Cell culture and microbiology laboratories prepare media and buffers in half-litre batches. They need a sterile, single-use 500 mL plastic media bottle that arrives closed and clean. A technician in wet gloves opens it in a clean bench, fills it by pouring or through a bottle-top vacuum filter, reads the volume through the wall, closes it and stores it. It is thrown away after use and never autoclaved.

The contents are water-based. The outside is wiped with 70% ethanol or dilute bleach. Nothing that touches the media may be glued or lubricated.

The maker is a plastics packaging moulder. Its tools for hollow ware have two halves and no moving base insert, and it has no machine for hollow ware with pre-moulded necks.

| Need | Target or limit |
|---|---|
| Yearly volume | 2,000,000 |
| Scale | 100 to 500 mL in 50 mL steps, within 5% |
| Air above the 500 mL mark, for foam and swirling | at least 200 mL |
| Closed size, for refrigerator shelves | at most 110 mm across, 165 mm high |
| Empty mass, closed | at most 115 g |
| Filter interface | GL45: 45 x 4 mm thread, one start, right hand; flat rim for the gasket; 24 mm free below the rim; tightened to 1 N m |
| Vacuum during filtering | 80 kPa below ambient |
| Filled and closed | no leak from -20 to 60 °C; stands steady throughout |
| Torque to open or close | at most 1.5 N m |
| Cost, closed, before bagging and sterilising | at most €0.80 |

**Design reasoning**

**What loads the bottle**

Two pressures size the body. The filter pulls 80 kPa, and I check at 93 kPa because an unregulated pump can reach it. That puts 0.093 × π × 49.5² ≈ 716 N on the base of a body 99 mm across. A bottle closed at 20 °C and warmed to 60 °C gains about 14 kPa from the air, 18 from vapour and 3 from the water's expansion, so about 35 kPa. I take 50 kPa for the base, which the bottle would reach at 70 °C.

The hand loads are small: 0.6 kg full is 5.9 N, and the filter asks for 1 N m.

**Round, and wide rather than tall**

The body must hold 700 mL below the rim. A slim body 80 mm across with a 1.8 mm wall has 46 cm² inside. It needs about 146 mm of column even after the neck takes its share, and with neck and closure it passes 165 mm. At 99 mm across the column has 71 cm², the 500 mL mark lies about 75 mm above the bench, and about 260 mL of air remains below the neck.

A square body packs better on a shelf, but vacuum bends its flat sides. An 84.5 mm panel, 1.8 mm thick, sees about 0.31 × 0.08 × 84.5² ÷ 1.8² = 55 MPa, and polystyrene breaks near 42. Bringing that down to 20 MPa takes a 3 mm wall, far past the mass limit.

The round wall works in compression. With E at 3,200 MPa it buckles at about 2.6 E (t/D)^2.5 ÷ (L/D) = 0.38 MPa, over four times the vacuum. At 1.0 mm the same sum gives about 87 kPa, too close for a wall with grips pressed into it. I make wall and base alike 1.8 mm.

**Clear, cheap and fit for radiation**

The bottle is medical polystyrene: clear, stiff and able to take gamma sterilising in its bag. Polycarbonate is tougher but costs about twice as much per kilogram, and nothing here needs its heat resistance. Ordinary polypropylene is hazy, and radiation embrittles it. The price of polystyrene is that ketones and hydrocarbons attack it.

**One piece, with a base that leaves the mould**

An injection-moulded body would need an open end for its core, then a separate base and about 300 mm of joint to weld and leak-test. Blow moulding gives body and base in one piece, and the only joint against the media is the parison's pinched end.

A flat base would be simplest to blow. Over the 80 mm inside the standing ring it sees 30 MPa if its edge is held, and up to 49 if the rounded heel lets the edge turn. Warmed, it would also bulge and rock. I push the base up instead: a ramp rises 1.25 mm from the ring, and a dome of 190 mm radius carries on to 4.5 mm in the middle. Its membrane stress at 80 kPa is 0.08 × 190 ÷ (2 × 1.6) = 5 MPa at its thinnest. Bending at the edge adds to that; I estimate 20 MPa at worst at 93 kPa, still to be tested.

A two-half mould opening square to the axis would lock in this push-up. The cavity therefore leans 15°, so that the front half forms the whole base and draws down out of it. This caps the ramp at 14°. A 0.2 mm recess rings the dome, leaving 1.6 mm of wall there; like the scale fields, it is shallow enough to spring off the warm mould.

**A grip for wet gloves**

Two hollows, about 28 mm high over their rounded edges and 3 mm deep, run round the sides, so the upper ledge rests on the fingers. They stop at a panel front and back. These steps give the hand something to turn against: 1 N m is about 22 N at the grip. The mould parts through the hollows, and their ends have 10° of draft.

Each panel carries a field 34 mm wide, raised 0.2 mm, with nine tick marks cut through it. Bare ticks would have to be counted, so each hundred has its numerals beside it, 4.7 mm high. The parting line stays off the scales.

**Sealing without a gasket**

A loose liner is another piece to buy, fit and keep clean, and the cost aim speaks against it. A seal on the rim alone depends on thread preload, which a soft cap loses in storage. I choose a one-piece HDPE cap with a thin plug that springs against the bore.

The plug is about 0.6 mm thick above its knee. Its knee is 39.2 mm across in a 38.8 mm bore, a squeeze of 0.2 mm a side. With the bore held to ±0.05 mm and the knee to ±0.1 mm on diameter, at least 0.125 mm a side remains. A bead 0.3 mm high then meets the rim; it is the stop and a second seal.

A blown bore cannot serve as this seat, since a bore 0.4 mm too wide would use up all the squeeze. So the neck is blown undersize and bored 0.2 mm a side. The same lathe cuts off the wedge left by the leaning mould, faces the rim and cuts a 5° lead-in.

The thread takes hold about a turn before the plug touches, so a cap started straight stays square as it enters. The lead angle is 1.7°, which locks itself.

**Moulding the cap**

The cap is injection moulded on an unscrewing core. The knee stands 0.23 mm proud of the plug behind it, little enough to spring out of the core. A pin gate in the middle fills the plug evenly with no weld line, and its pip sits in a 2 mm dish, below the crown. The 180 fine ribs run along the pull.

**Order of assembly**

Only resin, the cap's colour and packaging are bought.

1. Blow the bottle, mould the cap, and let both finish shrinking.
2. Trim and bore the mouth dry under suction, then rinse the bottle mouth down with ionised air. Vacuum test samples.
3. Screw on the cap with a torque-limited chuck.
4. Test samples for leaks and opening torque.
5. Bag and irradiate.

**Check against the brief**

- **Volume:** to be tested. Trimming at an estimated 0.4 minutes a bottle takes 13,300 lathe hours a year. Three shifts on 250 working days give 6,000 a lathe, so it takes three lathes.
- **Scale:** to be tested. A side wall 0.5 mm off moves the volume by about 2%, and a base 0.5 mm off moves it by nearly 4% at the 100 mL mark. Together they pass 5%, so I hold both to 0.4 mm.
- **Air space:** met, about 260 mL.
- **Size:** met, 99.4 mm across the scale fields and 148 mm high.
- **Mass:** met as drawn, 102 g. Side wall and base both 0.4 mm too thick would add about 15 g and pass 115 g, so the parison's weight must be controlled too.
- **Filter interface:** thread size and free height met, with the crest eased about 0.5 mm at the parting so that it draws; 24 mm below the rim the neck blend is 44.4 mm across, still inside the thread diameter. The rim is only 1.4 mm wide, so gasket fit and the thread's hold at 1 N m are to be tested.
- **Vacuum:** to be tested. An even parison would thin the front heel to an estimated 0.5 mm, which would not do. I therefore have the die gap programmed to thicken the parison where it forms the heel, and the first samples cut open to measure it.
- **Temperature:** to be tested. At -20 °C the plug shrinks up to 0.1 mm a side away from the bore, leaving little squeeze at the limits, and less once the plug has relaxed. Such samples must be leak-tested cold after warm storage, and the squeeze raised if any leak. Water freezes there too and swells by 9%, and the hollows hinder the rising ice: filled samples must be frozen through before release, and the hollows made shallower if any crack. At 50 kPa inside, the dome should sink about 1.4 mm of its 4.5.
- **Torque:** to be tested; estimated at 1.2 N m to close, and nearly that to reopen at once.
- **Media contact:** met, with no glue or lubricant.
- **Sterile and clean:** to be tested. The radiation dose must be validated on bagged bottles, and rinsed ones searched for chips.
- **Wiping:** to be tested before release on closed samples, and on samples under 93 kPa of vacuum behind a screen: ethanol can craze polystyrene in tension, and a bottle that bursts inward throws splinters. If any craze, the base must be thicker and the marks raised to match, at some cost in mass.
- **Cost:** not costed. Polystyrene, two pieces and no gasket serve it; the lathe step works against it. Resin, machine time and trimming must be priced before tools are ordered.

Four more weak spots stay open. A tilted start can cross-thread the soft cap. The cap takes about three turns to come free. Plug drag can be mistaken for the stop. The plug fits this bore, not that of other GL45 bottles. The first and third can cause leaks: if gloved users make either mistake in trials, the skirt must guide the neck more closely or the plug drag less. The buyer has yet to be asked about the other two.

design.py (build123d, millimetres) builds the pieces and their assembly, and ends with product, the parts list, where each made piece names the folder of its shop programs. Its other words: bodies: what moves as one, the first standing still; joints: a tree, each at 0 in the pose drawn; holds_by: the pair that keeps a setting, or hand, or load; stops: copies that meet at the end of a range; order: each copy with the way it comes from, and how far; show: about six seconds of the product at work; comes_out: pulls right out; yearly: how many are made in a year; spec: the ratings, loads, sizes and flows of such a product; tolerances: datums, sizes and fits that matter, by piece.

FILE: design.py
"""Sterile 500 mL polystyrene media bottle with a 45 mm plug-seal cap."""
from functools import cache
from math import hypot, isclose, pi, radians, sqrt, tan

from build123d import *


# Body
BODY_R, HEEL_R = 49.5, 9
WALL = 1.8  # one wall for body and base, which sees under 20 MPa of tension at full vacuum
SHOULDER_Z, SHOULDER_R = 104.5, 13  # where wall and shoulder would meet, and the blend there
NECK_Z, NECK_BLEND = 122, 7  # the blend lies under the cap
GRIP_Z, GRIP_H, GRIP_DEPTH = 77, 27, 3
GRIP_BLEND, GRIP_DRAFT = 3, 10
PANEL_W = 40  # between the grips
FIELD_W, FIELD_Z0, FIELD_Z1, FIELD_CORNER, FIELD_RELIEF = 34, 12, 85, 2, 0.2
MARKS_ML = range(100, 501, 50)
TICK_LONG, TICK_SHORT, TICK_W, TICK_X = 14, 8, 0.7, -6
NUMERAL_X, DIGIT_W, DIGIT_H, DIGIT_STEP = 8, 2.4, 4, 4.1  # beside the ticks; a digit's width and height are between the middles of its strokes
# Each stroke joins two of a digit's six points: 0 and 1 at its foot, 2 and 3 halfway up, 4 and 5 at its top
STROKES = {"0": "01 15 45 04", "1": "15", "2": "45 35 23 02 01", "3": "45 15 01 23", "4": "24 23 15", "5": "45 24 23 13 01"}

# Base, blown in one with the body
RING_R, RING_BLEND = 40, 3  # inner edge of the standing ring
SLANT, RAMP_DRAFT = 15, 1  # the blow mould opens at this angle to the base, and so draws out of the push-up
STEP_R, STEP_BLEND = 35, 4  # where the push-up's ramp meets its dome
STEP_Z = (RING_R - STEP_R) * tan(radians(SLANT - RAMP_DRAFT))  # a steeper ramp would lock in the mould
DOME_Z = 4.5  # the dome carries the vacuum, and stays off the bench when the closed bottle is warmed
DOME_R = (STEP_R**2 + (DOME_Z - STEP_Z) ** 2) / (2 * (DOME_Z - STEP_Z))
CENTRE_R = 24  # a round field in the dome; it and the ramp stand proud like the scale fields, and spring off the mould while warm

# Neck
THREAD_D, PITCH, NECK_H = 45, 4, 24  # GL45 (DIN 168): round thread 1.4 deep, one start, right hand
TURNS = 2.5  # with the tapered start; the thread takes hold a turn before the plug enters
NECK_R, LIP_H = 21, 6  # the thread stands on a full wall, and leaves a plain lip above it
FLANK, FLANK_BLEND = 1.5, 2  # the thread's ends, eased so that they draw
BORE_D = 38.8  # the plug's seat, bored 0.2 a side out of the blown neck; behind the thread the blown wall follows the helix
MOUTH_H, MOUTH_ANGLE = 2.5, 5  # a lead-in for the plug, which also keeps off its stiff root
RIM_Z = NECK_Z + NECK_H
SEAL_Z = RIM_Z - MOUTH_H
MOUTH_D = BORE_D + 2 * MOUTH_H * tan(radians(MOUTH_ANGLE))
THREAD_Z1 = RIM_Z - LIP_H - FLANK
THREAD_Z0 = THREAD_Z1 - TURNS * PITCH

# Cap
CAP_R, CAP_H, CAP_DRAFT = 25, 25, 1
CROWN_R, FOOT_H = 3, 1.5
RIBS, RIB_W, RIB_DEPTH, RIB_Z = 180, 0.7, 0.35, 20
RIB_SINK = 0.02  # a rib's root lies so far inside the skirt
DISH_R, DISH_FLOOR_R, DISH_DEPTH, DISH_BLEND = 19, 17.5, 2, 1.2
PIP_D, PIP_H = 1.1, 0.2  # the gate, in the middle of the dish
SEAT_Z, FLOOR_T, ROOT_BLEND = 23, 1.5, 0.6  # the rim stops on the seat
BEAD_W, BEAD_H = 0.4, 0.3  # the seat is a narrow bead: a second seal, which the skirt draws tighter in the cold
SKIRT_PLAY, LEAD_IN = 0.3, 0.6  # the skirt guides the neck to the thread
PLUG_L, PLUG_T, PLUG_PLAY, PLUG_BLEND = 6, 0.6, 0.03, 0.25  # a thin, springy ring, clear of the bore above its knee
NOSE_L, NOSE_TAPER, KNEE_LAND, KNEE_BACK = 0.6, 0.3, 0.2, 1  # the knee's sealing land, between two slopes
SQUEEZE = 0.2  # how far the bore presses the knee in, a side; -20 C takes back 0.1 at most
KNEE_R, KNEE_Z = BORE_D / 2 + SQUEEZE, SEAT_Z - PLUG_L + NOSE_L
CAP_Z = RIM_Z - SEAT_Z
CAP_THREAD_Z = THREAD_Z0 - CAP_Z

# Both GL45 threads are formed in the tools, the neck's with its crest eased 0.5 at the parting so that it draws.
# They are drawn plain at the major diameter
NECK_THREAD = {"male": True, "d": THREAD_D, "pitch": PITCH, "from": [0, 0, THREAD_Z0], "to": [0, 0, THREAD_Z1]}
CAP_THREAD = {"male": False, "d": THREAD_D, "pitch": PITCH, "from": [0, 0, CAP_THREAD_Z], "to": [0, 0, SEAT_Z - PITCH / 2]}


def corners(sketch, *points):
    """The profile's vertices at these (radius, height) points."""
    return [sketch.vertices().sort_by_distance((r, z, 0))[0] for r, z in points]


@cache
def bottle_form():
    """The bottle's outside as one solid, without its thread and raised fields."""
    scoop_r = (GRIP_H**2 / 4 + GRIP_DEPTH**2) / (2 * GRIP_DEPTH)
    lean = tan(radians(GRIP_DRAFT))
    panel_x = PANEL_W / 2 + lean * sqrt(BODY_R**2 - PANEL_W**2 / 4)

    # The grips: a hollow all round, broken by the two panels with their drafted sides
    with BuildPart() as grips:
        with Locations((0, 0, GRIP_Z)):
            Torus(BODY_R - GRIP_DEPTH + scoop_r, scoop_r, rotation=(0, 0, 90))
        with BuildSketch():
            Polygon((panel_x, 0), (0, panel_x / lean), (-panel_x, 0), (0, -panel_x / lean), align=None)
        extrude(amount=RIM_Z, mode=Mode.SUBTRACT)
        fillet(grips.faces().filter_by(GeomType.PLANE).edges(), GRIP_BLEND)

    with BuildPart() as form:
        with BuildSketch(Plane.YZ) as profile:
            step, ring, heel = (STEP_R, STEP_Z), (RING_R, 0), (BODY_R, 0)
            shoulder, neck = (BODY_R, SHOULDER_Z), (NECK_R, NECK_Z)
            with BuildLine():
                TangentArc((0, DOME_Z), step, tangent=(1, 0))
                Polyline(step, ring, heel, shoulder, neck, (NECK_R, RIM_Z), (0, RIM_Z), (0, DOME_Z))
            make_face()
            fillet(corners(profile, step), STEP_BLEND)
            fillet(corners(profile, ring), RING_BLEND)
            fillet(corners(profile, heel), HEEL_R)
            fillet(corners(profile, shoulder), SHOULDER_R)
            fillet(corners(profile, neck), NECK_BLEND)
        revolve(axis=Axis.Z)
        add(grips.part, mode=Mode.SUBTRACT)
        rims = [e for e in form.edges(Select.LAST) if isclose(hypot((e @ 0.5).X, (e @ 0.5).Y), BODY_R, abs_tol=0.01)]
        fillet([e for e in rims if e.geom_type != GeomType.LINE], GRIP_BLEND)
    return form.part


@cache
def bottle_room():
    """The room inside the blown wall, up to the rim."""
    form = bottle_form()
    return form - offset(form, -WALL, openings=form.faces().sort_by(Axis.Z)[-1])


def level(ml):
    """The height to which so many millilitres fill the bottle."""
    area = pi * (BODY_R - WALL) ** 2
    z = DOME_Z + 1000 * ml / area
    for _ in range(3):
        z += (1000 * ml - split(bottle_room(), Plane.XY.offset(z), Keep.BOTTOM).volume) / area
    return round(z, 1)


def strokes(ml):
    """The place and size of each stroke of a mark's three digits, from the middle of the numeral."""
    for place, digit in enumerate(str(ml)):
        for a, b in STROKES[digit].split():
            (row_a, side_a), (row_b, side_b) = divmod(int(a), 2), divmod(int(b), 2)
            yield ((place - 1) * DIGIT_STEP + (side_a + side_b - 1) * DIGIT_W / 2, (row_a + row_b - 2) * DIGIT_H / 4,
                   (side_b - side_a) * DIGIT_W + TICK_W, (row_b - row_a) * DIGIT_H / 2 + TICK_W)


@cache
def bottle_outside():
    """The form with a scale engraved in a raised field on each panel, the thread, and the recess round the base's field."""
    marks = {ml: level(ml) for ml in MARKS_ML}
    with BuildPart() as outside:
        with BuildSketch(Plane.XZ.offset(NECK_R), Plane.back.offset(NECK_R)):  # each field starts inside the form, and reads from its own side
            with Locations((0, (FIELD_Z0 + FIELD_Z1) / 2)):
                RectangleRounded(FIELD_W, FIELD_Z1 - FIELD_Z0, FIELD_CORNER)
            for ml, z in marks.items():
                with Locations((TICK_X, z)):
                    Rectangle(TICK_SHORT if ml % 100 else TICK_LONG, TICK_W, mode=Mode.SUBTRACT)
                for x, y, width, height in [] if ml % 100 else strokes(ml):
                    with Locations((NUMERAL_X + x, z + y)):
                        Rectangle(width, height, mode=Mode.SUBTRACT)
        extrude(amount=2 * BODY_R)
        Cylinder(BODY_R + FIELD_RELIEF, 2 * RIM_Z, mode=Mode.INTERSECT)
        with BuildSketch(Plane.YZ) as band:
            below, above = (NECK_R, THREAD_Z0 - FLANK), (NECK_R, THREAD_Z1 + FLANK)
            Polygon((0, NECK_Z), (NECK_R, NECK_Z), below, (THREAD_D / 2, THREAD_Z0), (THREAD_D / 2, THREAD_Z1), above,
                    (NECK_R, RIM_Z), (0, RIM_Z), align=None)
            fillet(corners(band, below, above), FLANK_BLEND)
        revolve(axis=Axis.Z)
        add(bottle_form())
        with BuildSketch(Plane.YZ):
            with Locations((0, DOME_Z - DOME_R)):
                Circle(DOME_R + FIELD_RELIEF)
            with Locations((CENTRE_R, 0)):
                Rectangle(STEP_R - CENTRE_R, DOME_Z, align=Align.MIN, mode=Mode.INTERSECT)
        revolve(axis=Axis.Z, mode=Mode.SUBTRACT)
    return outside.part


def make_bottle():
    outside, room = bottle_outside(), bottle_room()
    with BuildPart() as bottle:
        add(outside)
        add(room, mode=Mode.SUBTRACT)
        with BuildSketch(Plane.XZ):
            Polygon((0, RIM_Z), (0, NECK_Z), (BORE_D / 2, NECK_Z), (BORE_D / 2, SEAL_Z), (MOUTH_D / 2, RIM_Z), align=None)
        revolve(axis=Axis.Z, mode=Mode.SUBTRACT)
    return bottle.part


def make_cap():
    lean = tan(radians(CAP_DRAFT))
    root_r = CAP_R - RIB_DEPTH  # the skirt between the ribs, at its foot
    thread_r, guide_r = THREAD_D / 2, THREAD_D / 2 + SKIRT_PLAY
    plug_r, tip_z = BORE_D / 2 - PLUG_PLAY, SEAT_Z - PLUG_L
    bead_r, groove_z = (MOUTH_D / 2 + NECK_R) / 2, SEAT_Z + BEAD_H
    dish_z = CAP_H - DISH_DEPTH
    ceiling_z = dish_z - FLOOR_T

    with BuildPart() as rib:
        with BuildSketch(Plane.XY.offset(FOOT_H)):
            with Locations((root_r - lean * FOOT_H - RIB_SINK, 0)):
                Polygon((0, -RIB_W / 2), (RIB_DEPTH, 0), (0, RIB_W / 2), align=None)
        extrude(amount=RIB_Z - FOOT_H, dir=(-lean, 0, 1))

    with BuildPart() as cap:
        with BuildSketch(Plane.XZ) as profile:
            inner_root, outer_root = (plug_r - PLUG_T - lean * (ceiling_z - tip_z), ceiling_z), (plug_r, groove_z)
            plug = [(plug_r - PLUG_T, tip_z), (KNEE_R - NOSE_TAPER, tip_z),
                    (KNEE_R, KNEE_Z), (KNEE_R, KNEE_Z + KNEE_LAND), (plug_r, KNEE_Z + KNEE_BACK)]
            bead = [(bead_r - BEAD_W, groove_z), (bead_r - BEAD_W / 2, SEAT_Z), (bead_r + BEAD_W / 2, SEAT_Z), (bead_r + BEAD_W, groove_z)]
            skirt_root = (thread_r, groove_z)
            mouth, crown = (guide_r + lean * CAP_THREAD_Z, 0), (root_r - lean * CAP_H, CAP_H)
            dish = [(DISH_R, CAP_H), (DISH_FLOOR_R, dish_z)]
            Polygon(
                (0, ceiling_z), inner_root, *plug, outer_root, *bead,
                skirt_root, (thread_r, CAP_THREAD_Z), (guide_r, CAP_THREAD_Z - LEAD_IN), mouth,
                (CAP_R, 0), (CAP_R - lean * FOOT_H, FOOT_H), (root_r - lean * FOOT_H, FOOT_H), crown, *dish,
                (PIP_D / 2 + PIP_H, dish_z), (PIP_D / 2, dish_z + PIP_H), (0, dish_z + PIP_H), align=None)
            fillet(corners(profile, crown), CROWN_R)
            fillet(corners(profile, *dish), DISH_BLEND)
            fillet(corners(profile, inner_root, skirt_root), ROOT_BLEND)
            fillet(corners(profile, outer_root), PLUG_BLEND)
            chamfer(corners(profile, mouth), LEAD_IN)
        revolve(axis=Axis.Z)
        with PolarLocations(0, RIBS):
            add(rib.part)
    return cap.part


if __name__ == "__main__":
    assembly = Compound(children=[
        Location((0, 0, 0)) * make_bottle(),  # Bottle-1
        Location((0, 0, CAP_Z)) * make_cap(),  # Cap-1
    ])

OPEN = round(360 * (TURNS * PITCH + FLANK + LEAD_IN) / PITCH)  # until the cap's thread has left the neck's
PLUG_IN = round(360 * (SEAL_Z - CAP_Z - KNEE_Z) / PITCH)  # degrees for which the knee stays in the straight bore
PLUG_FREE = PLUG_IN + round(360 * SQUEEZE / tan(radians(MOUTH_ANGLE)) / PITCH)  # and until it lets go of the lead-in
SEAL = ["Cap-1", "Bottle-1"]
CAP_GRIP = [CAP_R, 0, CAP_Z + RIB_Z / 2]
BODY_GRIP = [BODY_R - GRIP_DEPTH, 0, GRIP_Z]
VACUUM_BAR, CELSIUS = -0.93, [-20, 70]
WARM_BAR = 0.5  # filled and capped at 20 C, then taken to 70 C

product = {
    "name": "Sterile media bottle, 500 mL",
    "yearly": 2_000_000,
    "pieces": {
        "Bottle": {"folder": "bottle", "material": "PS medical", "finish": "clear", "threads": [NECK_THREAD]},
        "Cap": {"folder": "cap", "material": "HDPE", "finish": "#c43c20 plastic", "threads": [CAP_THREAD]},
    },
    "bodies": {"bottle": ["Bottle-1"], "cap": ["Cap-1"]},
    # The round thread locks itself and the plug grips the bore; at the range's end the cap lifts off
    "joints": [{"name": "cap", "type": "screw", "on": "bottle", "moves": "cap", "at": [0, 0, RIM_Z], "axis": [0, 0, 1],
                "pitch": PITCH, "range": [0, OPEN], "comes_out": True, "holds_by": SEAL}],
    "stops": [{"joint": "cap", "at": 0, "between": SEAL}],  # rim on bead
    # The cap is screwed on, not pushed, and the closed bottle is then bagged and irradiated
    "order": [{"put": ["Bottle-1"]}, {"put": ["Cap-1"], "from": [0, 0, 1], "travel": CAP_H}],
    "show": [{"move": {"cap": OPEN}, "seconds": 3}, {"move": {"cap": 0}, "seconds": 3}],
    "tolerances": {  # the seat is bored; at the limits 0.125 a side of squeeze is left
        "Bottle": {"features": [{"at": [BORE_D / 2, 0, CAP_Z + KNEE_Z], "size": [-0.05, 0.05]}]},
        "Cap": {"features": [{"at": [KNEE_R, 0, KNEE_Z + KNEE_LAND / 2], "size": [-0.1, 0.1]}]},
    },
    "spec": {
        "size": [2 * BODY_R, 2 * (BODY_R + FIELD_RELIEF), CAP_Z + CAP_H],
        "grams": 102,
        "mates": [["Bottle-1", "GL45 neck"]],
        "wetted": ["Bottle-1", "Cap-1"],
        "meets": ["water", "ethanol", "bleach"],
        "range_c": CELSIUS,
        "celsius": CELSIUS,
        "bar": VACUUM_BAR,
        "loads": [*({"in": "Bottle-1", "bar": bar} for bar in (VACUUM_BAR, WARM_BAR)),
                  {"joint": "cap", "newton_metres": 2.5}],
        "acts": [
            {"act": "lift", "mate": "bench", "grip": "Bottle-1", "at": BODY_GRIP,  # empty; 5.9 N when full
             "by": ["weight"], "curve": [[0, 0], [1, 1], [100, 1]], "source": "worked"},
            # After storage, when the plug has relaxed; a cap just closed opens at nearly its closing torque
            {"act": "screw cap open", "joint": "cap", "from": 0, "to": OPEN, "grip": "Cap-1", "at": CAP_GRIP, "hold": "Bottle-1",
             "by": [SEAL], "curve": [[0, 600], [15, 280], [PLUG_IN, 280], [PLUG_FREE, 10], [OPEN, 5]], "source": "worked"},
            # The mate is a bottle-top filter's adapter, which has a GL45 cap's thread and gasket
            {"act": "screw onto a filter", "mate": "GL45 cap", "grip": "Bottle-1", "at": BODY_GRIP,
             "by": ["the filter's gasket on the rim"], "curve": [[0, 5], [OPEN - 45, 20], [OPEN, 1000]], "source": "usual values"},
            {"act": "screw off the filter", "mate": "GL45 cap", "grip": "Bottle-1", "at": BODY_GRIP,
             "by": ["the filter's gasket on the rim"], "curve": [[0, 500], [45, 20], [OPEN, 5]], "source": "usual values"},
            {"act": "screw cap close", "joint": "cap", "from": OPEN, "to": 0, "grip": "Cap-1", "at": CAP_GRIP, "hold": "Bottle-1",
             "by": [SEAL], "curve": [[OPEN, 5], [PLUG_FREE, 10], [PLUG_IN, 430], [PLUG_IN - 15, 380], [15, 380], [0, 1200]], "source": "worked"},
        ],
    },
}
